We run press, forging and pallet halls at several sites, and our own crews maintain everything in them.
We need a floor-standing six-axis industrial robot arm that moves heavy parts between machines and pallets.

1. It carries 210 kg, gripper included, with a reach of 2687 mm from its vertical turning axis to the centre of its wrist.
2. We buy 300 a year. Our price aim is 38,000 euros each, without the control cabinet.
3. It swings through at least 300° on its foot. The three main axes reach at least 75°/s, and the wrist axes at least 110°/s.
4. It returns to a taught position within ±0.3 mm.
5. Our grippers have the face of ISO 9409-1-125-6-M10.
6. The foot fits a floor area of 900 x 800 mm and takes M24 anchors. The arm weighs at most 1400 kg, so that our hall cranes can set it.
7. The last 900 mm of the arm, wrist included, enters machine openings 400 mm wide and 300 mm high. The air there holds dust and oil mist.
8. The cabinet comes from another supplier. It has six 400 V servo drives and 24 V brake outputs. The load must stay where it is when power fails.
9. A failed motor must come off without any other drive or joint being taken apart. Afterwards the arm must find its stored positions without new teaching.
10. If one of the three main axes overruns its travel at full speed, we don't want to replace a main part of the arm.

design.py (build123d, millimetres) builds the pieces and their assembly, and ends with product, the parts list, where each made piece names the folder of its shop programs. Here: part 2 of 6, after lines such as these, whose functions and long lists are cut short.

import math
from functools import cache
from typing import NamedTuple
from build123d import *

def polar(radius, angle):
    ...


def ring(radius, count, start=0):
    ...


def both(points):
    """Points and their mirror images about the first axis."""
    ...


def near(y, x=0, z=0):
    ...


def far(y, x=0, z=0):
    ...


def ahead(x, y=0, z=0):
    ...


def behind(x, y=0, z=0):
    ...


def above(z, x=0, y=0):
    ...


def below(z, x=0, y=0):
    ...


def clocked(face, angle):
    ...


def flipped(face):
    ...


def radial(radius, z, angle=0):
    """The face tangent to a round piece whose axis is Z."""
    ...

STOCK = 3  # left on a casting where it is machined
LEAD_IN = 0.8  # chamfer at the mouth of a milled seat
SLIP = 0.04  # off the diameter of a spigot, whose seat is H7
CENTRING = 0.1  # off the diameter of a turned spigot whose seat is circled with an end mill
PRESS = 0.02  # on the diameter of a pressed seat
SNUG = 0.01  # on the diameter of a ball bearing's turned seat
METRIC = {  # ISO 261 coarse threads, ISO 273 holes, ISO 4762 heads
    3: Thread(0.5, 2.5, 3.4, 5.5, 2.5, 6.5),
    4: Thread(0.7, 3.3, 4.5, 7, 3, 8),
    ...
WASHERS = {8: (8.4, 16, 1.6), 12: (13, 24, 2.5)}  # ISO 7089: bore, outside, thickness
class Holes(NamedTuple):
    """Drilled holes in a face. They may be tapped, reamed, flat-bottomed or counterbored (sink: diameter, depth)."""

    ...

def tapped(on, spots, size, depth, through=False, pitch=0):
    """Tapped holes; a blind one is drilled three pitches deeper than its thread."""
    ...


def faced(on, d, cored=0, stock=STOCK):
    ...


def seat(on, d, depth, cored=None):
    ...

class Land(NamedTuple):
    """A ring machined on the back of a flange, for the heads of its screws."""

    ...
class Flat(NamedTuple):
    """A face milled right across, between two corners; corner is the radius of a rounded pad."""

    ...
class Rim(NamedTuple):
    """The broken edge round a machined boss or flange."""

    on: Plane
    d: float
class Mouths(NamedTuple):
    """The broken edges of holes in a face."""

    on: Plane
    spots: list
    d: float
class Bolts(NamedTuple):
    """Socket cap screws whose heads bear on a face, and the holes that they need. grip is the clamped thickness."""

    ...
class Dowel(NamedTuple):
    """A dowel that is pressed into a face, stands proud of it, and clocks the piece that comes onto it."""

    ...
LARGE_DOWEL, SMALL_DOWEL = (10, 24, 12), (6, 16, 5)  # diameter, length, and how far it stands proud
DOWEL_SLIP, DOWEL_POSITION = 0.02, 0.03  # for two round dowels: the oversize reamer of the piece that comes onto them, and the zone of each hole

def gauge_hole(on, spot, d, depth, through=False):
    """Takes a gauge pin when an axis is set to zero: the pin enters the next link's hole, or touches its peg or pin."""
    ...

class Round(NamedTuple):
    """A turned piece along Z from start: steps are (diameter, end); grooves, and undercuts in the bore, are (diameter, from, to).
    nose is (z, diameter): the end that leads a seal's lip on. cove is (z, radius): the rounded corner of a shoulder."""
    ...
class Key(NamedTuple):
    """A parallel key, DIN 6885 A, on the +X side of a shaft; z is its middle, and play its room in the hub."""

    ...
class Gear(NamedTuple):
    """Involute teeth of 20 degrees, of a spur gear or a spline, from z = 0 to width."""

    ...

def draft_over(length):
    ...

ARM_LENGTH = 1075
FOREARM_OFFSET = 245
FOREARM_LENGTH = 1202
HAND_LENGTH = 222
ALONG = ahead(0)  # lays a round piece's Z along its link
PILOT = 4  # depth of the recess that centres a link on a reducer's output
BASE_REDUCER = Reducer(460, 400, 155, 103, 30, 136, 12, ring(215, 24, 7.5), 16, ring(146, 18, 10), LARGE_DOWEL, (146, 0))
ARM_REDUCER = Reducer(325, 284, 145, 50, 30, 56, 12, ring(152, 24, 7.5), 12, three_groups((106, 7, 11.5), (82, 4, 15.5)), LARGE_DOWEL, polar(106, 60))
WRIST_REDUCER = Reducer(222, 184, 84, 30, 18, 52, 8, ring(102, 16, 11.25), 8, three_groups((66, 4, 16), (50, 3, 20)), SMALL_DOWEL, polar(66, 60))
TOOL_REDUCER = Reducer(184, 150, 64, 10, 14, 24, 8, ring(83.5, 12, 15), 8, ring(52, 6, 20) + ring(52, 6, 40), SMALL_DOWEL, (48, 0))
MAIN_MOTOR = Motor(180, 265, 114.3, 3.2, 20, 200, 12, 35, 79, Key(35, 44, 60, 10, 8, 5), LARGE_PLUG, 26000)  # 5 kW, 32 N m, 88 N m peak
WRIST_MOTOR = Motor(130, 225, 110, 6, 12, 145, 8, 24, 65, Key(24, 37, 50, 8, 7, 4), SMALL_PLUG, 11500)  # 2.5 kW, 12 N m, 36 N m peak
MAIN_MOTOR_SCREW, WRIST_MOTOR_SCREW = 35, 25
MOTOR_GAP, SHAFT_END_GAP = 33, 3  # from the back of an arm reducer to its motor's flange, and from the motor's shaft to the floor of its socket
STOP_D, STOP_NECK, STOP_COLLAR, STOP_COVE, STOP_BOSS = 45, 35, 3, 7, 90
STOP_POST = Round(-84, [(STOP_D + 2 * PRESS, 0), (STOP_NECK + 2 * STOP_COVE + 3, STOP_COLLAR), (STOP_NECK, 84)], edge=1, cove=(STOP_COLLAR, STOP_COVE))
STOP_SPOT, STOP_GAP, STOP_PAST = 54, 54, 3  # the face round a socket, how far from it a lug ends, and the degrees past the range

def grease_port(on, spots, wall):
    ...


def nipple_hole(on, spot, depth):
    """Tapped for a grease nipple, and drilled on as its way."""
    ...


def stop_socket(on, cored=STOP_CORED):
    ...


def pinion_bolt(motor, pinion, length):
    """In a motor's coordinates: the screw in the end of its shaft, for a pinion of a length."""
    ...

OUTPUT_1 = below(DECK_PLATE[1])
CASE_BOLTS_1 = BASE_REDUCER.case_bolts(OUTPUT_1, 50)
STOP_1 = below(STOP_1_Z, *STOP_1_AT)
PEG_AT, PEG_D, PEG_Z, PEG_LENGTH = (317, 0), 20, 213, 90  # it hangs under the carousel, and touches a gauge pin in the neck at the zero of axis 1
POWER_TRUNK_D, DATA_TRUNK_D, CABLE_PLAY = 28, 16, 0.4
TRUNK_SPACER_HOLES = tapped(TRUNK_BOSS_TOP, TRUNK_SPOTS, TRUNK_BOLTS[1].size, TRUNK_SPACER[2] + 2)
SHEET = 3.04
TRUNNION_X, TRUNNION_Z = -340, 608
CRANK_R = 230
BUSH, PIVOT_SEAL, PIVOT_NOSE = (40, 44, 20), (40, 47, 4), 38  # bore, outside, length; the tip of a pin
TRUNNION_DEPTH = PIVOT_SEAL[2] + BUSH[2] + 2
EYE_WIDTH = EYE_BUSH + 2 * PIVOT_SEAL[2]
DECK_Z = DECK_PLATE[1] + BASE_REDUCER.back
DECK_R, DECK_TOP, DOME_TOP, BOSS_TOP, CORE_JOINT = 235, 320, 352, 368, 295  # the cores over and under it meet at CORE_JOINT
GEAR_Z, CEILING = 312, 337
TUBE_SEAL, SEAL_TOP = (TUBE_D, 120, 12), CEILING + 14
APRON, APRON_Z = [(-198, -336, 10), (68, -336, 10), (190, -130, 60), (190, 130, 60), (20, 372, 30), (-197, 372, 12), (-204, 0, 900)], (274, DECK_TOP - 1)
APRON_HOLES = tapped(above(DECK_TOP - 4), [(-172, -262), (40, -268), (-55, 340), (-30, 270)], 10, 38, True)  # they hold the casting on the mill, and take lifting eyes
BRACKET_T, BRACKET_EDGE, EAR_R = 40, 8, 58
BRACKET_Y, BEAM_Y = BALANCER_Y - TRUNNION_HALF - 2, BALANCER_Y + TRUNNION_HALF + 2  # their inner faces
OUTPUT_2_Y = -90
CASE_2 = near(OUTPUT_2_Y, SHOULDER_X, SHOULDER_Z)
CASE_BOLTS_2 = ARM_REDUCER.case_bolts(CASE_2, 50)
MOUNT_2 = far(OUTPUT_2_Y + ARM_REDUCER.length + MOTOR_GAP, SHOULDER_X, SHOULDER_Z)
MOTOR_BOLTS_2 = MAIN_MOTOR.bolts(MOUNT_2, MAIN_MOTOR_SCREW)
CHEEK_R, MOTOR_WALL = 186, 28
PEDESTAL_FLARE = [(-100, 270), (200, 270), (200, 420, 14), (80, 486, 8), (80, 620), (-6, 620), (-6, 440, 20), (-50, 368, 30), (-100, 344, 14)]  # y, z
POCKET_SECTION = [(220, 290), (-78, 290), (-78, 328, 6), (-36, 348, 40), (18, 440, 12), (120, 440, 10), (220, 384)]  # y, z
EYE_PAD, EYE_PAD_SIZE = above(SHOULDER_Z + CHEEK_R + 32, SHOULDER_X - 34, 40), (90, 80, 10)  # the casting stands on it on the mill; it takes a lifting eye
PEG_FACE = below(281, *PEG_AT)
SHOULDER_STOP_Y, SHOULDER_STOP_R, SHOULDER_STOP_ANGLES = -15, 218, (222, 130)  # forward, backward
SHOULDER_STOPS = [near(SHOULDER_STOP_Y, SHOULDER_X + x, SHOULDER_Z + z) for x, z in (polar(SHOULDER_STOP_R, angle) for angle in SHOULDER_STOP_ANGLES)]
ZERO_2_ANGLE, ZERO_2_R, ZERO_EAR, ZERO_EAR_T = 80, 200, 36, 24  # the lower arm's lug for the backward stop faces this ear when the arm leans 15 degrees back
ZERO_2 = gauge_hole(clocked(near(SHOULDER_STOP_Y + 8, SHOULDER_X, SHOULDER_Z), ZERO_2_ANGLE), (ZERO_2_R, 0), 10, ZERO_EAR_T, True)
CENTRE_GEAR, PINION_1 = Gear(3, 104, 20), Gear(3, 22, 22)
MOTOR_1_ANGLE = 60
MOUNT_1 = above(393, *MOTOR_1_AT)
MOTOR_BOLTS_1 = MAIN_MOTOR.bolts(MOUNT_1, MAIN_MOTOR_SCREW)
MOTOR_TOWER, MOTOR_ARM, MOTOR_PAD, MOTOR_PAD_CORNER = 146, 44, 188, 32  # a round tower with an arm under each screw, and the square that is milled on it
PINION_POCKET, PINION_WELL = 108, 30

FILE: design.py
PINION_1_HUB = MOUNT_1.origin.Z - MAIN_MOTOR.shoulder - GEAR_Z
PINION_1_BLANK = Round(-1, [(PINION_1.tip, PINION_1.width - 1), (52, PINION_1_HUB)], [(MAIN_MOTOR.shaft, PINION_1_HUB)])
PINION_1_PHASE = CENTRE_GEAR.meshing(PINION_1, MOTOR_1_ANGLE)
PINION_1_BOLT = pinion_bolt(MAIN_MOTOR, PINION_1_BLANK.end - PINION_1_BLANK.start, 30)
TRUNNION_D, TRUNNION_CORED, TRUNNION_CAP, TRUNNION_CAP_T = 56, 49, 104, 14
TRUNNION_BOSS_D = TRUNNION_CAP + 2
TRUNNION_FACES = near(BRACKET_Y - BRACKET_T - 1, TRUNNION_X, TRUNNION_Z), far(BEAM_Y + BRACKET_T + 1, TRUNNION_X, TRUNNION_Z)
TRUNNION_BOLTS = [Bolts(8, 20, side.offset(TRUNNION_CAP_T - 8.5), ring(40, 6), TRUNNION_CAP_T - 8.5) for side in TRUNNION_FACES]
TRUNNION_TIP, TRUNNION_WAY = -BRACKET_T - 2 - TRUNNION_DEPTH, 10  # the grease leaves a pin at its tip, and comes back through the bush
TRUNNION_PIN = Round(
    TRUNNION_TIP,
    [(BUSH[0] - SLIP, -BRACKET_T - 2.5), (TRUNNION_D - SLIP, 0), (TRUNNION_CAP, TRUNNION_CAP_T)],
    edge=1,
    nose=(TRUNNION_TIP, PIVOT_NOSE),
)
TRUNNION_BORE = Holes(below(TRUNNION_TIP), [(0, 0)], TRUNNION_WAY, -TRUNNION_TIP - 10, flat=True)
TRUNNION_NIPPLE = nipple_hole(above(TRUNNION_CAP_T), (0, 0), TRUNNION_CAP_T + 12)
TRUNNION_PIN_HOLES = TRUNNION_BOLTS[0].seen_from(TRUNNION_FACES[0]).clear(8.5)
CONDUIT_D, OUTER_CLAMP_H = 48, 29
CLAMP_WIDTH, CLAMP_WALL, CLAMP_SPAN, CLAMP_FOOT = 22, 5, 72, 10
CLAMPS_X, CLAMP_Z = (-152, -12), 343
ARROWS_1 = near(BRACKET_Y - BRACKET_T, -200, 492), 24, 62, 10  # face, base, tip, half width
CLAMP_FACES = [near(BRACKET_Y - BRACKET_T, x, CLAMP_Z) for x in CLAMPS_X]
CLAMP_BOLTS = [Bolts(6, 20, face.offset(CLAMP_FOOT), both([(0, CLAMP_SPAN / 2)]), CLAMP_FOOT) for face in CLAMP_FACES]
JUNCTION_AT, JUNCTION_SIZE, JUNCTION_PAD = above(DECK_TOP + 4, -130, 268), (190, 140, 240), [(-54, -98, 8), (54, -98, 8), (54, 98, 8), (-54, 98, 8)]
TIE_LUG, TIE_LUG_TOP = [(-25, 355, 4), (5, 355, 4), (5, 380), (-25, 380)], 404  # a foot on the mill, flush with the apron's edge, and a tie point for the leads of motor 2
TRUNK_BOSS = 26
JUNCTION_WALL, GLAND_H, TERMINALS = 3, 14, (100, 50, 190)  # the frame of the terminal rails leaves 42 all round it for the cores
MAIN_LEAD_D, POWER_LEAD_D, DATA_LEAD_D = 16, 12, 7
JUNCTION_FRONT, JUNCTION_SIDE = JUNCTION_SIZE[0] / 2, JUNCTION_SIZE[1] / 2
GLANDS = {  # a face of the junction box, and the cable that leaves it there
    "power trunk": (near(-JUNCTION_SIDE, -25, 172), POWER_TRUNK_D),
    "data trunk": (near(-JUNCTION_SIDE, 25, 172), DATA_TRUNK_D),
    "power 1": (ahead(JUNCTION_FRONT, 15, 80), MAIN_LEAD_D),
    "data 1": (ahead(JUNCTION_FRONT, 18, 180), DATA_LEAD_D),
    "power 2": (ahead(JUNCTION_FRONT, 15, 34), MAIN_LEAD_D),
    "data 2": (ahead(JUNCTION_FRONT, 18, 56), DATA_LEAD_D),
    "conduit": (near(-JUNCTION_SIDE, -56, 56), CONDUIT_D),
}
JUNCTION_BOLTS = Bolts(6, 16, JUNCTION_AT.offset(4), both([(-35, 87), (35, 87)]), 4)
LID_T, LID_BOSS = 4, 14  # the lid is the box's far side
LID_BOLTS = Bolts(4, 12, far(JUNCTION_SIDE + LID_T, 0, JUNCTION_SIZE[2] / 2), both([(side * (JUNCTION_FRONT - LID_BOSS / 2), (JUNCTION_SIZE[2] - LID_BOSS) / 2) for side in (-1, 1)]), LID_T)
CAROUSEL_PORTS = [grease_port(above(DOME_TOP), [(-30, -120)], DOME_TOP - CEILING), grease_port(MOUNT_2.offset(-4), [(0, -122), (108, 62)], MOTOR_WALL - 4)]

CAROUSEL_UNDERSIDE = [*stop_socket(STOP_1), faced(below(DECK_Z), 2 * DECK_R + 4, 386), BASE_REDUCER.case_seat(OUTPUT_1), seat(below(CEILING), TUBE_SEAL[1], SEAL_TOP - CEILING, 108), CASE_BOLTS_1.tapped(), BASE_REDUCER.case_dowel(OUTPUT_1).seat()]
CAROUSEL_TOP = [
    Flat(JUNCTION_AT, JUNCTION_PAD[0][:2], JUNCTION_PAD[2][:2]),
    Flat(MOUNT_1, (-MOTOR_PAD / 2,) * 2, (MOTOR_PAD / 2,) * 2, corner=MOTOR_PAD_CORNER),
    seat(MOUNT_1, MAIN_MOTOR.spigot, 8, PINION_POCKET),
    Mouths(flipped(STOP_1.offset(STOP_POST.start)), [(0, 0)], STOP_D),
]
CAROUSEL_NEAR = [
    faced(CASE_2.offset(-ARM_REDUCER.back), 340, ARM_REDUCER.spigot - 2 * STOCK, 8),
    ARM_REDUCER.case_seat(CASE_2),
    CASE_BOLTS_2.tapped(),
    ARM_REDUCER.case_dowel(CASE_2).seat(),
    *(cut for face in SHOULDER_STOPS for cut in stop_socket(face)),
]
CAROUSEL_BRACKET = [
    faced(TRUNNION_FACES[0], TRUNNION_CAP + 6, TRUNNION_CORED),
    seat(TRUNNION_FACES[0], TRUNNION_D, BRACKET_T + 2, TRUNNION_CORED),
    Rim(TRUNNION_FACES[0], TRUNNION_BOSS_D),
    TRUNNION_BOLTS[0].tapped(),
    *(bolts.tapped() for bolts in CLAMP_BOLTS),
]
CAROUSEL_FAR = [
    faced(MOUNT_2, 228, PINION_POCKET),
    seat(MOUNT_2, MAIN_MOTOR.spigot, 8, PINION_POCKET),
    MOTOR_BOLTS_2.tapped(),
    faced(TRUNNION_FACES[1], TRUNNION_CAP + 6, TRUNNION_CORED),
    seat(TRUNNION_FACES[1], TRUNNION_D, BRACKET_T + 2, TRUNNION_CORED),
    Rim(TRUNNION_FACES[1], TRUNNION_BOSS_D),
    Mouths(flipped(SHOULDER_STOPS[1].offset(STOP_POST.start)), [(0, 0)], STOP_D),
    TRUNNION_BOLTS[1].tapped(),
]
CAROUSEL_CLAMPING = [tapped(near(BEAM_Y), [(-230, 640), (-150, 590), (-40, 630)], 8, BRACKET_T, True), tapped(near(PEDESTAL_FLARE[0][0]), [(276, 315)], 8, POCKET_SECTION[1][0] - PEDESTAL_FLARE[0][0] + 1, True)]  # they hold the casting on the mill
PEG_HOLE = Holes(PEG_FACE, [(0, 0)], PEG_D, PEG_Z + PEG_LENGTH - PEG_FACE.origin.Z, ream=True, flat=True)
EYE_HOLE = tapped(EYE_PAD, [(0, 0)], 16, 28)
APRON_FACES = [face for x, y in APRON_HOLES.spots for face in (below(APRON_Z[0] + draft_over(abs(y)), x, y), above(APRON_Z[1] - draft_over(abs(y)), x, y))]  # at both ends of its holes
CAROUSEL_DRILLED = [
    *CAROUSEL_PORTS,
    EYE_HOLE,
    JUNCTION_BOLTS.tapped(),
    MOTOR_BOLTS_1.tapped(),
    TRUNK_SPACER_HOLES,
    ZERO_2,
    *(holes.mouths() for holes in (*CAROUSEL_CLAMPING, CAROUSEL_PORTS[1], EYE_HOLE, ZERO_2)),
    *(holes.exits() for holes in (CAROUSEL_CLAMPING[0], ZERO_2)),
    *(Mouths(face, [(0, 0)], APRON_HOLES.tap) for face in APRON_FACES),
]

# ---------------------------------------------------------------- lower arm: x runs from the shoulder to the elbow

SHOULDER_HUB_R, ELBOW_HUB_R, WAIST = 178, 154, 119
ARM_PARTING, ARM_FACE, ARM_WALL = -245, -385, 15
ARM_LEVELS = [(-218, 26), (-220, 16), (-226, 7), (-235, 2), (ARM_PARTING, 0), (-322, 2), (-332, 4), (-341, 9), (-377, 32), (-383, 39), (ARM_FACE - 1, 50)]  # y, and how far the outline stands in
ARM_CREST = [(-200, -200), (-200, -254), (20, -266, 500), (295, ARM_FACE, 350), (865, ARM_FACE, 350), (1120, -274, 400), (1260, -262), (1260, -200)]  # x, y
ARM_ROOM = [(40, -218 - ARM_WALL), (40, -270), (300, ARM_FACE + ARM_WALL, 335), (860, ARM_FACE + ARM_WALL, 335), (1040, -292), (1040, -218 - ARM_WALL - 14), (900, -218 - ARM_WALL - 14), (860, -218 - ARM_WALL)]
ARM_ROOM_LEVELS = [(-230, 30), (-245, ARM_WALL + 1), (-326, ARM_WALL + 2), (-372, 47)]
HUB_FLOOR, HUB_SUNK = 32, 13
OUTPUT_3_Y = -215
SHOULDER_BOSS = [(OUTPUT_2_Y - 3, SHOULDER_HUB_R - 8, 165, 13), (OUTPUT_2_Y - 9, SHOULDER_HUB_R - 4, 169, 13), (ARM_PARTING + 1, SHOULDER_HUB_R - 0.5, 104, 190)]  # y, then an egg: radius, tip, reach
SHOULDER_WELL = [(OUTPUT_2_Y - HUB_FLOOR, 140, 125, 18), (OUTPUT_2_Y - HUB_FLOOR - 12, 152, 128, 34), (-238, 157, 96, 160), (-300, 157, 110, 127), (-400, 155, 108, 127)]
ELBOW_WELL = [(OUTPUT_3_Y - HUB_FLOOR + 0.5, 134, 112, 40), (OUTPUT_3_Y - HUB_FLOOR - 9, 144, 114, 62), (-400, 143, 112, 62)]
RIB_ANGLES, RIB_T, RIB_TOP, HUB_RING = (-30, 90, 210), 18, (-185, -215), (50, 34)  # the ribs' crest at the ring and at the wall; the ring's radii
RING_BOSS, RING_BOSS_AT = 24, polar(47, -20)
CRANK_LUG = [(-92, 140), (-45, 196, 40), (-45, CRANK_R + 45, 44), (45, CRANK_R + 45, 44), (45, 186, 25), (100, 130)]
CRANK_Y, CLEVIS_GAP = (-110, -250), EYE_WIDTH + 6
CRANK_PIN_D, CRANK_CAP, CRANK_CAP_T = 40, 82, 11
CRANK_FACE = near(CRANK_Y[1], 0, CRANK_R)
CRANK_BOLTS = Bolts(6, 16, CRANK_FACE.offset(CRANK_CAP_T - 6.5), ring(31, 6, 15), CRANK_CAP_T - 6.5)
CRANK_TIP = CRANK_Y[1] - CRANK_Y[0] + 2
CRANK_PIN = Round(CRANK_TIP, [(CRANK_PIN_D - SLIP, 0), (CRANK_CAP, CRANK_CAP_T)], edge=1, nose=(CRANK_TIP, PIVOT_NOSE))
CRANK_PIN_HOLES = CRANK_BOLTS.seen_from(CRANK_FACE).clear(6.5)
LUG_ROOT, LUG_TIP, LUG_FLANK = 148, 12, 0.24  # the stop lugs: radius of the root, half width at the tip, slope of the flanks
SHOULDER_LUG, ELBOW_LUG = (232, 227, SHOULDER_STOP_Y - STOP_GAP), (102, 200, -182)  # angle, radius of the tip, and the y that it reaches
BACK_LUG = (-25, *SHOULDER_LUG[1:])  # under the arm, for the backward stop
# The elbow's lug stands on a broad foot in the hub's edge, and a curved buttress round the reducer's case carries it down both ways
LUG_FOOT_D, LUG_FOOT_AT, LUG_FOOT_Y = 210, 58, OUTPUT_3_Y + 2
BUTTRESS_R, BUTTRESS = 145, [(-76, LUG_FOOT_Y - 1), (-30, ELBOW_LUG[2] - 1, 20), (30, ELBOW_LUG[2] - 1, 20), (76, LUG_FOOT_Y - 1)]  # its inner radius; across the lug, y
MARK_LUG, MARK_HOLE, MARK_T = [(40, -140), (142, -186, 10), (172, -128, 10), (140, -40)], (138, -146), 26  # by the elbow hub
MARK_D = 18
OUTPUT_2 = clocked(near(OUTPUT_2_Y), 30)
OUTPUT_BOLTS_2 = ARM_REDUCER.output_bolts(OUTPUT_2, 40, HUB_FLOOR - HUB_SUNK)
OUTPUT_3 = near(OUTPUT_3_Y, ARM_LENGTH)
OUTPUT_BOLTS_3 = ARM_REDUCER.output_bolts(OUTPUT_3, 40, HUB_FLOOR - HUB_SUNK)
HUB_PAD, HUB_RECESS = 252, 80
OVAL_X, OVAL_SIZE, OVAL_PAD, OVAL_PITCH = (340, 786), (84, 54), 3, 19
OVAL_FACES = [clocked(near(ARM_FACE - OVAL_PAD, x), 90) for x in OVAL_X]
OVAL_WALL = OVAL_PAD + ARM_WALL + 4
ARROWS_2 = clocked(near(-369.5, 264).rotated((0, 0, -17)), 90), 25, 57, 10
OVAL_BOLTS = [Bolts(6, 35, face.offset(SHEET), [(-OVAL_PITCH, 0), (OVAL_PITCH, 0)], SHEET + OVAL_WALL) for face in OVAL_FACES]
OVAL_CENTRE_BOLTS = [Bolts(8, 16, face.offset(SHEET), [(0, 0)], SHEET) for face in OVAL_FACES]
INNER_CLAMP_H = 42  # from the wall to the conduit's middle
INNER_CLAMP_FACES = [clocked(flipped(face.offset(-OVAL_WALL)), 90) for face in OVAL_FACES]
INNER_CLAMP_HOLES = OVAL_BOLTS[0].seen_from(INNER_CLAMP_FACES[0]).tapped()
ARM_PORTS = [grease_port(near(y - HUB_FLOOR, x), [(0, 0)], HUB_FLOOR) for x, y in ((0, OUTPUT_2_Y), (ARM_LENGTH, OUTPUT_3_Y))]
ARM_CLAMPING = [*(bolts.tapped(OVAL_WALL) for bolts in OVAL_CENTRE_BOLTS), tapped(far(ARM_LEVELS[0][0]), [(x, 0) for x in OVAL_X], 8, ARM_WALL, True)]  # they hold the casting on the mill, and the outer two take the oval plates
ARM_INSIDE = [
    *(cut for face in (OUTPUT_2, OUTPUT_3) for pilot in [ARM_REDUCER.output_seat(face, HUB_RECESS - 4)] for cut in (faced(pilot.on, HUB_PAD + 4, HUB_RECESS - 4), pilot)),
    *(ARM_REDUCER.output_dowel(face).seat() for face in (OUTPUT_2, OUTPUT_3)),
]
CRANK_BORE = seat(CRANK_FACE, CRANK_PIN_D, CRANK_Y[0] - CRANK_Y[1] + 1, 30)
HUB_HOLES = [bolts.clear(HUB_SUNK) for bolts in (OUTPUT_BOLTS_2, OUTPUT_BOLTS_3)]
ARM_OUTSIDE = [
    *HUB_HOLES,
    *(holes.mouths(well[0][0] - holes.on.origin.Y) for holes, well in zip(HUB_HOLES, (SHOULDER_WELL, ELBOW_WELL))),
    faced(CRANK_FACE, CRANK_CAP + 12, 30),
    CRANK_BOLTS.tapped(),
    *(bolts.clear()._replace(on=face, depth=OVAL_WALL) for bolts, face in zip(OVAL_BOLTS, OVAL_FACES)),
]
ARM_MARKS = [gauge_hole(near(ARM_PARTING - MARK_T / 2, ARM_LENGTH), MARK_HOLE, MARK_D, MARK_T, True), gauge_hole(flipped(clocked(near(BACK_LUG[2]), BACK_LUG[0])), (ZERO_2_R, 0), ZERO_2.d, 20)]
ARM_MOUTHS = [*(holes.mouths() for holes in (*ARM_MARKS, ARM_CLAMPING[-1])), ARM_MARKS[0].exits()]

# ---------------------------------------------------------------- elbow housing: axis 3 is its origin

CASE_3 = near(OUTPUT_3_Y)
CASE_BOLTS_3 = ARM_REDUCER.case_bolts(CASE_3, 50)
MOUNT_3 = far(OUTPUT_3_Y + ARM_REDUCER.length + MOTOR_GAP)
MOTOR_BOLTS_3 = MAIN_MOTOR.bolts(MOUNT_3, MAIN_MOTOR_SCREW)
ELBOW_RING_R, ELBOW_PARTING = 171, -58  # its cup, web and box are drafted both ways from this y
BOX_REAR, BOX_FRONT, BOX_CAVE, CORE_PLUG = 116, 258, (137, 224), 28
BOX = [(-138, 390, 16), (ELBOW_PARTING, 391.5), (138, 388, 16), (138, 258, 20), (120, 215, 30), (120, 86, 20), (ELBOW_PARTING, 82.5), (-104, 83.5, 20), (-104, 222, 16), (-138, 250, 14)]  # y, z
BOX_INSIDE = [(-124, 376, 40), (124, 375, 40), (124, 270, 30), (104, 222, 30), (104, 99, 40), (-30, 99, 8), (-30, 132, 12), (-90, 132, 20), (-90, 232, 20), (-124, 262, 30)]
WEB = [(40, -150), (159, -109, 120), (247, 5, 260), (253, 192, 10), (74, 188, 10), (30, 136)]
WEB_Y, WEB_EDGE = (-130, -42), 7
WEB_POCKET, WEB_FLOOR = [(168, 72, 8), (232, 72, 10), (226, 14, 20), (178, -48, 4)], (-104, -56)  # it is sunk from both sides
ELBOW_STOP_R, ELBOW_STOP_ANGLES, ELBOW_STOP_SUNK = 198, (26, -72), 2
ELBOW_STOPS = [near(WEB_Y[0] + ELBOW_STOP_SUNK, *polar(ELBOW_STOP_R, angle)) for angle in ELBOW_STOP_ANGLES]
ELBOW_EAR_ROOT, ELBOW_EAR_REACH, ELBOW_BOSS_END = 68, 52, -32  # the lower post stands in an egg; the upper one in a blind boss
ZERO_3 = gauge_hole(near(WEB_Y[0]), (-MARK_HOLE[1], MARK_HOLE[0]), 10, 20)  # for the tip of a stepped pin
KNOCK_OUT = Holes(far(ELBOW_BOSS_END), [(ELBOW_STOPS[0].origin.X, STOP_D / 3 - ELBOW_STOPS[0].origin.Z)], 10, 9, True)  # for a drift, under the gear box
BOX_HOLE = tapped(near(BOX[0][0]), [(163, 343)], 6, 6)
FOREARM_FLANGE, FOREARM_SPIGOT = 252, 140
FOREARM_T = 20
FOREARM_BOLTS = Bolts(12, 40, ahead(BOX_FRONT + FOREARM_T + WASHERS[12][2]), ring(109, 12, 15), FOREARM_T + WASHERS[12][2])
FOREARM_DOWEL = Dowel(*LARGE_DOWEL, behind(BOX_FRONT), (0, 88))
# The wrist's three spur pairs are stepped, so that each pinion passes the wheels behind its own by 2 mm, and any motor comes out alone
PAIR_MODULE, PAIR_TEETH, PAIR_WIDTH = 2, 98, 14
SHAFT_PINIONS = {axis: Gear(PAIR_MODULE, teeth, PAIR_WIDTH) for axis, teeth in ((4, 37), (5, 43), (6, 49))}
SHAFT_WHEELS = {axis: gear._replace(teeth=PAIR_TEETH - gear.teeth) for axis, gear in SHAFT_PINIONS.items()}
WRIST_MOTOR_ANGLES = {4: -64, 5: 46, 6: 134}
WRIST_MOUNTS = {axis: behind(BOX_REAR, *polar(PAIR_MODULE * PAIR_TEETH / 2, angle)) for axis, angle in WRIST_MOTOR_ANGLES.items()}
WRIST_MOTOR_PAD = 126
WRIST_MOTOR_BOLTS = {axis: WRIST_MOTOR.bolts(mount, WRIST_MOTOR_SCREW) for axis, mount in WRIST_MOUNTS.items()}
ON_FOREARM_LINE = above(-FOREARM_OFFSET)  # the elbow housing, seen from the forearm's axis
ELBOW_MOUNTS = {axis: Plane(ON_FOREARM_LINE.location.inverse() * mount.location) for axis, mount in WRIST_MOUNTS.items()}
EARS, EAR_D, EAR_X = [(152, 360), (134, 112), (40, 70)], 34, (236, 254)  # y, z: they hold the casting on the mill, and take a user's hose clips
EAR_HOLES = Holes(ahead(EAR_X[1]), EARS, 9, EAR_X[1] - EAR_X[0] + 4, True)
WEB_HOLES = tapped(near(WEB_FLOOR[0]), [(214, 32), (200, -4)], 8, WEB_FLOOR[1] - WEB_FLOOR[0], True)  # they hold the casting on the mill
FITTING_AT, FITTING_Y, FITTING_D = (298, 398), 84, 60  # where the conduit ends: x and z, the bracket's near face
FITTING_THREAD, FITTING_LENGTH, FITTING_SPIGOT, FITTING_NUT = 50, 40, 15, 7
FITTING = near(FITTING_Y, *FITTING_AT)
BRACKET_SHEET, BRACKET_BEND = SHEET, 3
FITTING_FOOT, FITTING_LEG = (FITTING_Y + 48, 342, 384), 36  # the foot's end in y and its edges in z; the leg's radius
FITTING_BOLTS = Bolts(8, 16, ahead(EAR_X[1] + BRACKET_SHEET), [(FITTING_Y + 32, 352), (FITTING_Y + 32, 373)], BRACKET_SHEET)
ELBOW_PORTS = [grease_port(above(390.5), [(182, 0)], 16), grease_port(below(84), [(182, -40)], 16), grease_port(MOUNT_3.offset(-4), [(-122, 0), (0, 122)], MOTOR_WALL - 4)]
ELBOW_NEAR = [
    faced(CASE_3.offset(-ARM_REDUCER.back), 340, ARM_REDUCER.spigot - 2 * STOCK),
    ARM_REDUCER.case_seat(CASE_3),
    CASE_BOLTS_3.tapped(),
    ARM_REDUCER.case_dowel(CASE_3).seat(),
    *stop_socket(ELBOW_STOPS[0], 0),
    *stop_socket(ELBOW_STOPS[1]),
]
ELBOW_FAR = [
    faced(MOUNT_3, 228, PINION_POCKET),
    seat(MOUNT_3, MAIN_MOTOR.spigot, 8, PINION_POCKET),
    MOTOR_BOLTS_3.tapped(),
    Mouths(far(WEB_Y[1], *polar(ELBOW_STOP_R, ELBOW_STOP_ANGLES[1])), [(0, 0)], STOP_D),
]
ELBOW_FRONT = [
    faced(ahead(BOX_FRONT, 0, FOREARM_OFFSET), FOREARM_FLANGE + 4, FOREARM_SPIGOT - 2 * STOCK),
    seat(ahead(BOX_FRONT, 0, FOREARM_OFFSET), FOREARM_SPIGOT, 10),
    Rim(ahead(BOX_FRONT, 0, FOREARM_OFFSET), FOREARM_FLANGE),
    FOREARM_BOLTS.seen_from(ON_FOREARM_LINE).tapped(),
    FOREARM_DOWEL.seen_from(ON_FOREARM_LINE).socket(),
    FITTING_BOLTS.tapped(),
]
ELBOW_REAR = [*(seat(face, WRIST_MOTOR.spigot, BOX_CAVE[0] - BOX_REAR + 1) for face in ELBOW_MOUNTS.values()), *(WRIST_MOTOR.bolts(face, WRIST_MOTOR_SCREW).tapped() for face in ELBOW_MOUNTS.values())]
ELBOW_REAR_FACES = [Flat(face, (-WRIST_MOTOR_PAD / 2,) * 2, (WRIST_MOTOR_PAD / 2,) * 2, corner=WRIST_MOTOR.bolt) for face in ELBOW_MOUNTS.values()]
ELBOW_MOUTHS = [*(holes.mouths() for holes in (ELBOW_PORTS[0], ELBOW_PORTS[2], BOX_HOLE, ZERO_3, WEB_HOLES)), WEB_HOLES.exits(), EAR_HOLES.mouths(1)]
ELBOW_DRILLED = [*ELBOW_PORTS, BOX_HOLE, ZERO_3, KNOCK_OUT, *ELBOW_MOUTHS]

# ---------------------------------------------------------------- forearm and its shafts, measured along axis 4 from the elbow

BELL_END, BELL_R, TUBE_R = 890, 116, 78
OUTPUT_4 = ahead(926)
CASE_BOLTS_4 = WRIST_REDUCER.case_bolts(OUTPUT_4, 35)
FOREARM_OUTSIDE = [(FOREARM_FLANGE / 2, BOX_FRONT + 23), (94, BOX_FRONT + 23, 4), (TUBE_R, 335, 120), (TUBE_R, 762, 40), (BELL_R, 826, 16)]
BELL_SEAL, BELL_SEAL_AT = (65, 85, 10), 786  # keeps the grease of reducer 4 out of the tube; it runs at 6 m/s, on a hardened track
BELL_WEB = [(65, BELL_SEAL_AT - 8, 10), (BELL_SEAL[1] / 2 - STOCK, BELL_SEAL_AT - 6), (BELL_SEAL[1] / 2 - STOCK, BELL_SEAL_AT + 14), (82, BELL_SEAL_AT + 16, 8)]
FOREARM_INSIDE = [(36, 286), (64, 300, 10), *BELL_WEB, (WRIST_REDUCER.spigot / 2 - STOCK, 820, 10)]
FOREARM_PADS, FOREARM_PAD_D, FOREARM_PAD_TOP = (387, 645), 28, 94  # for a dress pack
FOREARM_FLAT, FOREARM_FLAT_AT = (40, 28, 5), 738  # a low pad behind the bell: length, width, height
BELL_BOSS, BELL_BOSS_AT, BELL_BOSS_TOP = 22, 833, BELL_R + 4
BEARINGS = {"6002": (15, 32, 9), "6006": (30, 55, 13), "6210": (50, 90, 20), "6704": (20, 27, 4), "6708": (40, 50, 6), "6802": (15, 24, 5), "6803": (17, 26, 5), "6808": (40, 52, 7), "6812": (60, 78, 10)}
OUTER_BEARING_AT = BOX_FRONT - 8  # flush with the forearm's spigot, where a plate clamps its outer ring
BEARING_PLATE, BEARING_PLATE_T = (73, 120), 4.76  # bore, outside
BEARING_PLATE_FACE = behind(OUTER_BEARING_AT)
BEARING_PLATE_BOLTS = Bolts(6, 16, BEARING_PLATE_FACE.offset(BEARING_PLATE_T), ring(51, 4, 45), BEARING_PLATE_T)
BELL_SEAT = OUTPUT_4.origin.X - WRIST_REDUCER.back
FOREARM_TURNED = Round(
    OUTER_BEARING_AT,
    [(FOREARM_SPIGOT - CENTRING, BOX_FRONT), (FOREARM_FLANGE + 10, BELL_END)],
    [(78 - SNUG, OUTER_BEARING_AT + 10), (70, BELL_SEAL_AT), (BELL_SEAL[1], BELL_SEAL_AT + 11), (100, OUTPUT_4.origin.X - WRIST_REDUCER.length - 4), (WRIST_REDUCER.spigot, BELL_SEAT), (WRIST_REDUCER.flange + 0.4, BELL_END)],
    edge=LEAD_IN,
)
SHAFT_CLIP, STUB_CLIP = (60, 58.2, 1.5, 2.3), (15, 14.3, 1, 2.2)  # circlips: size, groove, thickness, width
FOREARM_LAND = Land(ahead(BOX_FRONT + FOREARM_T), 192, FOREARM_FLANGE + 4)
FOREARM_RIMS = Rim(behind(BOX_FRONT), FOREARM_FLANGE), Rim(FOREARM_LAND.on, FOREARM_FLANGE), Rim(ahead(BELL_END), 2 * BELL_R)
BELL_PORT = grease_port(above(BELL_BOSS_TOP, BELL_BOSS_AT), [(0, 0)], BELL_BOSS_TOP - FOREARM_INSIDE[-1][0] + 1)
ZERO_4 = Holes(near(-BELL_R), [(BELL_END - 3, 0)], 2, 1)  # the mark that the collar's pointer meets

FOREARM_DRILLED = [
    BELL_PORT,
    FOREARM_BOLTS.clear(),
    BEARING_PLATE_BOLTS.tapped(),
    CASE_BOLTS_4.tapped(),
    FOREARM_DOWEL.seat(),
    WRIST_REDUCER.case_dowel(OUTPUT_4).seat(),
    ZERO_4,
    tapped(above(FOREARM_PAD_TOP), [(x, 0) for x in FOREARM_PADS], 10, 16),
]
WHEEL_AT = {4: 175, 5: 157, 6: 139}
SHAFT_END = {4: 820, 5: 790, 6: 762}
OUTER_WHEEL_LENGTH, SHAFT_GROOVE, WHEEL_PRESS = 32, 1.6, 0.03
CLOSING = 0.02  # a bearing's seat under a wheel is bored larger by as much as the wheel's press closes it; the ring is bonded in
SHAFT_GROOVES = [(SHAFT_CLIP[1], x, x + SHAFT_GROOVE) for x in (OUTER_BEARING_AT - SHAFT_GROOVE, WHEEL_AT[4] + OUTER_WHEEL_LENGTH)]

# Each shaft ends in a greased, splined socket with a lead-in, and carries the front bearing of the shaft inside it behind that socket
SPLINES = {4: Gear(1, 53, 18), 5: Gear(0.8, 37, 16), 6: Gear(0.8, 16, 16)}
CHIP_ROOM, SPLINE_NECK = 6, 12  # behind a socket for the broach, and behind a spline for the hob
SOCKET_FLOOR = {axis: SHAFT_END[axis] - spline.width - CHIP_ROOM for axis, spline in SPLINES.items()}
SOCKET_UNDERCUTS = {axis: [(spline.socket[1] + 0.4, SOCKET_FLOOR[axis], SOCKET_FLOOR[axis] + CHIP_ROOM)] for axis, spline in SPLINES.items()}
SPLINE_AT = {axis: SHAFT_END[axis] - spline.width + 1 for axis, spline in SPLINES.items()}
FRONT_BEARING_AT = {5: SHAFT_END[5] - BEARINGS["6708"][2] - 1, 6: SHAFT_END[6] - BEARINGS["6704"][2] - 1}
OUTER_SHAFT = Round(
    WHEEL_AT[4],
    [(60 + SNUG, OUTER_BEARING_AT + 10), (64.5, OUTER_BEARING_AT + 16), (66.675, BELL_SEAL_AT - 6), (BELL_SEAL[0], SHAFT_END[4])],
    [(52 + CLOSING, WHEEL_AT[4] + 7), (47.62, FRONT_BEARING_AT[5]), (50 - SNUG, SOCKET_FLOOR[4]), (SPLINES[4].socket[0], SHAFT_END[4] - 1), (SPLINES[4].tip + 1, SHAFT_END[4])],
    SHAFT_GROOVES,
    undercuts=SOCKET_UNDERCUTS[4],
    nose=(SHAFT_END[4], BELL_SEAL[0] - 4),
)
MIDDLE_SHAFT = Round(
    WHEEL_AT[5],
    [(40 + SNUG, WHEEL_AT[4] + 7), (41.275, FRONT_BEARING_AT[5] - 2), (40 + SNUG, SHAFT_END[5])],
    [(26 + CLOSING, WHEEL_AT[5] + 5), (22.215, FRONT_BEARING_AT[6]), (27 - SNUG, SOCKET_FLOOR[5]), (SPLINES[5].socket[0], SHAFT_END[5] - 1), (SPLINES[5].tip + 1, SHAFT_END[5])],
    undercuts=SOCKET_UNDERCUTS[5],
)
INNER_SHAFT = Round(
    WHEEL_AT[6],
    [(17 + SNUG, WHEEL_AT[5] + 5), (20.637, FRONT_BEARING_AT[6] - 2), (20 + SNUG, SHAFT_END[6])],
    [(0, SOCKET_FLOOR[6]), (SPLINES[6].socket[0], SHAFT_END[6] - 1), (SPLINES[6].tip + 1, SHAFT_END[6])],
    undercuts=SOCKET_UNDERCUTS[6],
)
WHEEL_KEYS = {4: Key(60, WHEEL_AT[4] + 20, 18, 10, 8, 4), 5: Key(40, WHEEL_AT[5] + 9, 14, 8, 7, 4), 6: Key(17, WHEEL_AT[6] + 9, 14, 5, 5, 3)}
WHEELS = {
    4: Round(0, [(SHAFT_WHEELS[4].tip, PAIR_WIDTH), (80, OUTER_WHEEL_LENGTH)], [(60 + SNUG - WHEEL_PRESS, OUTER_WHEEL_LENGTH)]),
    5: Round(0, [(SHAFT_WHEELS[5].tip, PAIR_WIDTH), (56, 17), (44, 18)], [(40 + SNUG - WHEEL_PRESS, 18)]),
    6: Round(0, [(SHAFT_WHEELS[6].tip, PAIR_WIDTH), (32, 17), (20, 18)], [(17 - SNUG, 18)], edge=0.3),
}

# A pinion's hub runs from its motor's shoulder to the end washer. That of axis 5 is as long as that of axis 6, and is turned over
PINION_HUB = 38
PINION_RIM = {axis: x - BOX_REAR - WRIST_MOTOR.shoulder for axis, x in WHEEL_AT.items()}
PINION_LENGTH = PINION_RIM[5] + PINION_RIM[6] + PAIR_WIDTH
PINION_END = PINION_LENGTH - PINION_RIM[6]
MIDDLE_PINION, WRIST_PINION = (Round(-PINION_RIM[6], [(PINION_HUB, 0), (SHAFT_PINIONS[axis].tip, PAIR_WIDTH), (PINION_HUB, PINION_END)], [(WRIST_MOTOR.shaft, PINION_END)]) for axis in (5, 6))
OUTER_PINION = Round(0, [(SHAFT_PINIONS[4].tip, PAIR_WIDTH), (PINION_HUB, PINION_RIM[4] + PAIR_WIDTH)], [(WRIST_MOTOR.shaft, PINION_RIM[4] + PAIR_WIDTH)])
PINION_BOLTS = {1: PINION_1_BOLT, **{axis: pinion_bolt(WRIST_MOTOR, length, 25) for axis, length in ((4, OUTER_PINION.end), (5, PINION_LENGTH), (6, PINION_LENGTH))}}

# ---------------------------------------------------------------- wrist body: the wrist centre is its origin

COLLAR_D, COLLAR_END, COLLAR_SPIGOT = 214, 985, 160
COLLAR_WEB = 16
OUTPUT_BOLTS_4 = WRIST_REDUCER.output_bolts(OUTPUT_4, 30, COLLAR_WEB + WASHERS[8][2])
COLLAR = Round(909, [(COLLAR_D, COLLAR_END), (COLLAR_SPIGOT - CENTRING, COLLAR_END + PILOT - 1)], [(190, OUTPUT_4.origin.X - PILOT), (WRIST_REDUCER.carrier, OUTPUT_4.origin.X), (68, OUTPUT_4.origin.X + COLLAR_WEB), (151, COLLAR_END + PILOT - 1)], edge=1)
COLLAR_PORT = grease_port(radial(COLLAR_D / 2, 952, 170), [(0, 0)], 33)
POINTER, POINTER_SUNK, POINTER_SPACER = (51, 18), 0.6, (4.3, 8, 7)  # it bridges the gap to the bell, and marks the zero of axis 4
POINTER_SEAT = radial(COLLAR_D / 2 - POINTER_SUNK, 926, 180)
POINTER_TIP = BELL_END + 1 - POINTER_SEAT.origin.Z
POINTER_BOLTS = Bolts(4, 16, POINTER_SEAT.offset(POINTER_SPACER[2] + SHEET), [(-8, 0), (8, 0)], POINTER_SPACER[2] + SHEET)
ZERO_4_SLOT = Key(COLLAR_D, COLLAR.start + 18.5, 45, SMALL_DOWEL[0], 10, 9)  # milled like a key's seat, and open to the rear: a gauge pin slides from it into the dowel hole in the reducer's flange
WRIST_REAR = COLLAR_END - FOREARM_LENGTH
WRIST_BOLTS = Bolts(10, 35, ahead(WRIST_REAR + 18), ring(93, 12, 15), 18)
COLLAR_DOWEL = Dowel(*SMALL_DOWEL, ahead(WRIST_REAR), (math.hypot(*WRIST_BOLTS.spots[0]), 0))
COLLAR_FLAT = faced(POINTER_SEAT, 31, 0, POINTER_SUNK)
COLLAR_DRILLED = [
    OUTPUT_BOLTS_4.seen_from(ALONG).clear(),
    WRIST_BOLTS.seen_from(ahead(-FOREARM_LENGTH)).tapped(),
    WRIST_REDUCER.output_dowel(OUTPUT_4).seen_from(ALONG).seat(),
    COLLAR_DOWEL.seen_from(ahead(-FOREARM_LENGTH)).seat(),
    COLLAR_PORT,
    POINTER_BOLTS.tapped(),
]
WRIST_LAND = Land(WRIST_BOLTS.head, 166, COLLAR_D + 4, STOCK + 2)  # it runs out in a cast chamfer
WRIST_ROOT = [(WRIST_LAND.inner / 2 + 2, WRIST_REAR + 21), (WRIST_LAND.inner / 2 - 2, WRIST_REAR + 25), (71, WRIST_REAR + 25, 6)]
WRIST_NECK = [(0, WRIST_REAR - STOCK), (COLLAR_D / 2, WRIST_REAR - STOCK), (COLLAR_D / 2, WRIST_REAR + 21), *WRIST_ROOT, (71, -107, 8), (50, -93, 8), (50, 0), (0, 0)]
WRIST_NECK_ROOM = [(0, WRIST_REAR - 10), (45, WRIST_REAR - 10), (45, WRIST_REAR + 30), (56, WRIST_REAR + 42, 8), (56, -124, 8), (40, -108), (40, 0), (0, 0)]
OUTPUT_5 = near(-143)
CASE_BOLTS_5 = WRIST_REDUCER.case_bolts(OUTPUT_5, 30)
CUP_FACE, WRIST_SIDE, WRIST_SIDE_R = OUTPUT_5.origin.Y + WRIST_REDUCER.back, 76, 60
WRIST_BARREL = [(0, CUP_FACE - STOCK), (WRIST_REDUCER.flange / 2, CUP_FACE - STOCK), (WRIST_REDUCER.flange / 2, -47, 8), (WRIST_SIDE_R, -40, 10), (WRIST_SIDE_R, WRIST_SIDE + STOCK), (0, WRIST_SIDE + STOCK)]  # radius, y
CUP_FLOOR = OUTPUT_5.origin.Y + WRIST_REDUCER.length + 5
CUP_ROOM = [(radius, OUTPUT_5.origin.Y + depth) for radius, depth in WRIST_REDUCER.cored(WRIST_REDUCER.back - 10, CUP_FLOOR - OUTPUT_5.origin.Y)]
WRIST_BARREL_ROOM = [(0, CUP_FACE - 10), *CUP_ROOM, (43, CUP_FLOOR), (43, 46, 3), (21, 46), (21, WRIST_SIDE + 10), (0, WRIST_SIDE + 10)]
WRIST_PORT = grease_port(below(-60, 0, 12), [(0, 0)], 18)


class Mitre(NamedTuple):
    """A bought mitre gear with its cone's apex at the origin and its hub toward -z."""

    module: float
    teeth: int
    face: float
    bore: float
    hub: float
    shoulder: float
    back: float
    key: Key
    shim: float

    @property
    def seat(self):
        """From its apex to the face that its shims lie on."""
        return self.back + SHIM


SHIM = 1  # DIN 988 rings behind each mitre gear, picked in steps of 0.05 until contact and backlash are right
LARGE_MITRE = Mitre(2.5, 28, 10, 30, 46, 38, 55, Key(30, -45, 16, 8, 5, 3), 42)
SMALL_MITRE = Mitre(2, 20, 8, 15, 26, 17.6, 29, Key(15, -22.5, 10, 5, 5, 3), 21)
NECK_SEAT, NECK_BEARINGS_AT = WRIST_REAR + PILOT, (-LARGE_MITRE.seat - 13, -122)
NECK_CARTRIDGE = Round(NECK_SEAT - 10, [(126, NECK_SEAT), (96 - SLIP, NECK_SEAT + 14), (72, -LARGE_MITRE.seat)], [(62, NECK_BEARINGS_AT[1] - 2), (55 - SNUG, NECK_BEARINGS_AT[1] + 13), (50, NECK_BEARINGS_AT[0]), (55 - SNUG, -LARGE_MITRE.seat)])
NECK_BOLTS = Bolts(6, 20, behind(NECK_SEAT - 10), ring(56, 6), 10)
NECK_CARTRIDGE_HOLES = NECK_BOLTS.seen_from(ALONG).clear()

# The inner stub's mitre gear overhangs two needle bearings HK1516, and thrusts on a needle bearing AXK1528
NEEDLES, THRUST = (15, 21, 16), (15, 28, 4)  # bore, outside, width
NEEDLE_CUP, NEEDLE_D, NEEDLE_COUNT = 1, 2, 20  # the cup's wall, and its needles
THRUST_WASHER, THRUST_CAGE = ((THRUST[0] + 0.1, THRUST[1], share * THRUST[2]) for share in (0.25, 0.5))
STUB_FRONT = -SMALL_MITRE.seat - THRUST[2]
NEEDLES_AT = (STUB_FRONT - 1 - NEEDLES[2], STUB_FRONT - 76)
STUB_AT = {axis: SPLINE_AT[axis] - FOREARM_LENGTH for axis in (5, 6)}
STUB_NECKS = {axis: (round(SPLINES[axis].root - 0.4, 1), x + SPLINES[axis].width, x + SPLINES[axis].width + SPLINE_NECK) for axis, x in STUB_AT.items()}
MIDDLE_STUB = Round(
    STUB_AT[5],
    [(SPLINES[5].tip, STUB_NECKS[5][2]), (31.75, NECK_BEARINGS_AT[1]), (30 + SNUG, STUB_FRONT)],
    [(24 - SNUG, STUB_AT[5] + 5), (19.05, NEEDLES_AT[1] - 1), (NEEDLES[1] - PRESS, STUB_FRONT)],
    [STUB_NECKS[5]],
    LEAD_IN,
)
STUB_GROOVE = (STUB_CLIP[1], MIDDLE_STUB.start - 1.3, MIDDLE_STUB.start)
STUB_LAND = STUB_GROOVE[1] - 1.5
INNER_STUB = Round(STUB_AT[6], [(SPLINES[6].tip, STUB_LAND), (15 + SNUG, MIDDLE_STUB.start + 6), (15 - SNUG, -SMALL_MITRE.seat), (15 + SNUG, -16)], grooves=[(*STUB_NECKS[6][:2], STUB_LAND), STUB_GROOVE], edge=LEAD_IN)

# The gear case is the head's second cheek. It turns on a ball bearing 6210, which takes 13 kN at the peak of axis 4, behind a lip seal
CASE_Y, CASE_LIP, CASE_SEAL = 95, (56, 2), (50, 72, 8)  # its inner face; the bore and thickness of the lip that guards each seal
CASE_SEAL_AT = CASE_Y + CASE_LIP[1]
SIDE_BEARING_AT = CASE_SEAL_AT + CASE_SEAL[2] + 2
CASE_FLOOR = SIDE_BEARING_AT + BEARINGS["6210"][2] + 1
SIDE_D, SIDE_FLANGE, SIDE_SQUARE, SIDE_BOSS, SIDE_END = 48, 84, 62, CASE_SEAL[0] + SNUG, CASE_FLOOR + 2  # the two side cartridges, along y
SIDE_CARTRIDGE = Round(
    SMALL_MITRE.seat,
    [(SIDE_D - SLIP, WRIST_SIDE), (SIDE_FLANGE, WRIST_SIDE + 10), (SIDE_BOSS, SIDE_END)],
    [(32 - SNUG, SMALL_MITRE.seat + 9), (28, SIDE_END - 9), (32 - SNUG, SIDE_END)],
    nose=(SIDE_END, 46.4),
)
SIDE_BOLTS = Bolts(6, 20, far(WRIST_SIDE + 10), ring(35, 4, 45), 10)
SIDE_CARTRIDGE_HOLES = SIDE_BOLTS.seen_from(far(0)).clear()
RELAY_PAIR, RELAY_AT = Gear(2, 50, 12), SIDE_END + 3
RELAY_WHEEL = Round(0, [(RELAY_PAIR.tip, RELAY_PAIR.width), (28, 18)], [(15, 18)])
RELAY_GROOVE = (STUB_CLIP[1], RELAY_AT + RELAY_WHEEL.end, RELAY_AT + RELAY_WHEEL.end + 1.3)
RELAY_SHAFT = Round(16, [(15 + SNUG, SIDE_END), (19, RELAY_AT - 0.2), (15 - SLIP, RELAY_GROOVE[2] + 2)], grooves=[RELAY_GROOVE])
RELAY_KEYS = SMALL_MITRE.key._replace(z=-SMALL_MITRE.key.z), Key(15, RELAY_AT + 9, 14, 5, 5, 3)
WRIST_BODY_NEAR = [faced(near(CUP_FACE), WRIST_REDUCER.flange + 4, WRIST_REDUCER.spigot - 2 * STOCK), WRIST_REDUCER.case_seat(OUTPUT_5), WRIST_REDUCER.case_dowel(OUTPUT_5).seat(), Rim(near(CUP_FACE), WRIST_REDUCER.flange)]
SIDE_SEAT = seat(far(WRIST_SIDE), SIDE_D, WRIST_SIDE - 45)  # bored in line with the reducer's seat
WRIST_BODY_FAR = [faced(far(WRIST_SIDE), 2 * WRIST_SIDE_R + 4, 42), Rim(far(WRIST_SIDE), 2 * WRIST_SIDE_R)]
WRIST_BODY_REAR = [
    faced(behind(WRIST_REAR), COLLAR_D + 4, 90),
    seat(behind(WRIST_REAR), COLLAR_SPIGOT, PILOT, 90),
    seat(behind(NECK_SEAT), 96, 16),
    NECK_BOLTS.tapped(),
    COLLAR_DOWEL.socket(),
    WRIST_LAND,
    *(Rim(face, COLLAR_D) for face in (behind(WRIST_REAR), WRIST_BOLTS.head)),
]
WRIST_BODY_DRILLED = [SIDE_BOLTS.tapped(), CASE_BOLTS_5.tapped(), WRIST_BOLTS.clear(), WRIST_PORT]

# ---------------------------------------------------------------- wrist head: x runs from the wrist centre to the tool

OUTPUT_6 = ahead(HAND_LENGTH - 16)
CASE_BOLTS_6 = TOOL_REDUCER.case_bolts(OUTPUT_6, 30)
RING_BACK, RING_FLOOR, RING_FACE, RING_R = 130, 140, OUTPUT_6.origin.X - TOOL_REDUCER.back, 92
HEAD_RING = [(0, RING_BACK - STOCK), (64, RING_BACK - STOCK), (RING_R, 144, 8), (RING_R, RING_FACE + STOCK), (0, RING_FACE + STOCK)]
HEAD_ROOM = [(0, RING_BACK - 10), (24, RING_BACK - 10), (25, RING_FLOOR + STOCK), (TOOL_REDUCER.spigot / 2 - STOCK - 1, RING_FLOOR + STOCK), (TOOL_REDUCER.spigot / 2 - STOCK, RING_FACE + 10), (0, RING_FACE + 10)]
CHEEK_OUT, CHEEK_IN, CHEEK_SUNK = -166, OUTPUT_5.origin.Y + PILOT, 9
CHEEK_PLAN = [(-100, CHEEK_OUT), (132, CHEEK_OUT, 26), (156, -104, 30), (176, -84), (177.5, -15), (134.5, -15), (133, -84, 20), (117, -112, 20), (116, CHEEK_IN - 1, 3), (-100, CHEEK_IN - 1)]
CHEEK_SIDE = (RING_R + 2.5, 68.5, 150)  # an egg at the parting, y = 0, from where it is drafted: radius, tip, reach
CHEEK_EDGE, CHEEK_PAD = 5, 164
ARROWS_5 = clocked(near(CHEEK_OUT, 84), 90), 21, 42, 7
OUTPUT_BOLTS_5 = WRIST_REDUCER.output_bolts(OUTPUT_5, 30, OUTPUT_5.origin.Y - CHEEK_OUT - CHEEK_SUNK)
HEAD_PORT = grease_port(near(CHEEK_OUT), [(0, 0)], OUTPUT_5.origin.Y - CHEEK_OUT)
ZERO_5 = gauge_hole(near(CHEEK_OUT), WRIST_REDUCER.case_dowel(OUTPUT_5).spot, SMALL_DOWEL[0], CHEEK_IN - CHEEK_OUT, True)  # over the dowel hole in the reducer's flange
HEAD_CLAMPING = tapped(near(CHEEK_OUT), [(100, 32), (100, -32)], 8, CHEEK_IN - CHEEK_OUT, True)  # they hold the casting on the mill
CROSS_X = RELAY_PAIR.module * RELAY_PAIR.teeth  # the cross shaft of axis 6
NOSE_R, NOSE_Y, NOSE_FOOT = 32, -32, [(-40, -48, 8), (66, -48), (66, 48), (-40, 48, 8)]
NOSE_FOOT_T, NOSE_SUNK, NOSE_PLATE_Y = 12, 1.5, 62
NOSE_PLATE = both([(66, 26, 20), (74, 72, 9), (RING_BACK + STOCK, 73.2)])
NOSE_PADS, NOSE_BAR = both([(85, 62), (120, 58.7)]), (75, 49, 72.5)  # the gear case's screws, and the bar under each pair: rear x, inner and outer z
NOSE_BOLTS = Bolts(6, 20, behind(RING_BACK - NOSE_FOOT_T + NOSE_SUNK), both([(-30, 40), (8, 40), (44, 40)]), NOSE_FOOT_T - NOSE_SUNK)
NOSE_SPOT_FACES = Holes(NOSE_BOLTS.head.offset(NOSE_SUNK), NOSE_BOLTS.spots, METRIC[NOSE_BOLTS.size].counterbore, NOSE_SUNK, flat=True)  # for the heads of these screws
NOSE_DOWELS = [(-11, 40), (26, -40)]
NOSE_PORT, NOSE_PORT_PAD = grease_port(above(NOSE_R + 4, CROSS_X, -11), [(0, 0)], 14), 22
CROSS_BOLTS = SIDE_BOLTS._replace(head=far(WRIST_SIDE + 10, CROSS_X))
CASE_R, CASE_ROOM_R, COVER_Y, COVER_T = 70, 54.5, RELAY_AT + 15, 12
CASE_CORED, CASE_RELIEF = 78, 83  # the wells in its floor as cast; the step that clears the bearing's seal
CASE_BOLTS = Bolts(8, 80, far(COVER_Y + COVER_T - 4), NOSE_PADS, COVER_Y + COVER_T - 4 - CASE_Y)
CASE_PINS = [Dowel(*SMALL_DOWEL[:2], 8, far(CASE_Y), spot) for spot in both([(102, 62)])]
NOSE_SEATS = Holes(behind(RING_BACK), NOSE_DOWELS, SMALL_DOWEL[0], RING_FLOOR - RING_BACK, True, ream=True)
NOSE_SOCKETS = Holes(ahead(RING_BACK), [(y, -z) for y, z in NOSE_DOWELS], SMALL_DOWEL[0] + DOWEL_SLIP, NOSE_FOOT_T, True, ream=True)
CASE_SEATS = CASE_PINS[0].seat()._replace(spots=[pin.spot for pin in CASE_PINS])
CASE_SOCKETS = CASE_PINS[0].socket()._replace(spots=CASE_SEATS.spots, d=SMALL_DOWEL[0] + DOWEL_SLIP)
COVER_BOLTS = Bolts(6, 20, far(COVER_Y + COVER_T - 4), [*both([polar(62, 150), polar(62, 90), (CROSS_X + polar(62, 25)[0], polar(62, 25)[1])])], COVER_T - 4)
COVER_POCKET = (34, 8)
HEAD_FRONT = [
    faced(ahead(RING_FACE), 2 * RING_R + 4, TOOL_REDUCER.spigot - 2 * STOCK),
    TOOL_REDUCER.case_seat(OUTPUT_6)._replace(depth=RING_FACE - RING_FLOOR),
    faced(ahead(RING_FLOOR), TOOL_REDUCER.spigot - 20, 50),
    CASE_BOLTS_6.tapped(),
    TOOL_REDUCER.case_dowel(OUTPUT_6).seat(),
    Rim(ahead(RING_FACE), 2 * RING_R),
]
HEAD_BACK = [faced(behind(RING_BACK), 160, 50, STOCK + 2), NOSE_SEATS]
HEAD_INSIDE = [faced(far(CHEEK_IN), CHEEK_PAD + 4, 30), WRIST_REDUCER.output_seat(OUTPUT_5, 30)]
HEAD_OUTSIDE = [OUTPUT_BOLTS_5.clear(CHEEK_SUNK), OUTPUT_BOLTS_5.clear(CHEEK_SUNK).mouths()]
HEAD_DRILLED = [NOSE_BOLTS.tapped(RING_FLOOR - RING_BACK), HEAD_PORT, HEAD_CLAMPING, WRIST_REDUCER.output_dowel(OUTPUT_5).seat(), ZERO_5]
NOSE_FRONT = [Flat(ahead(RING_BACK), (-42, -74), (CASE_Y + STOCK + 2, 74)), NOSE_BOLTS.clear()._replace(on=ahead(RING_BACK), depth=NOSE_FOOT_T), NOSE_SOCKETS]
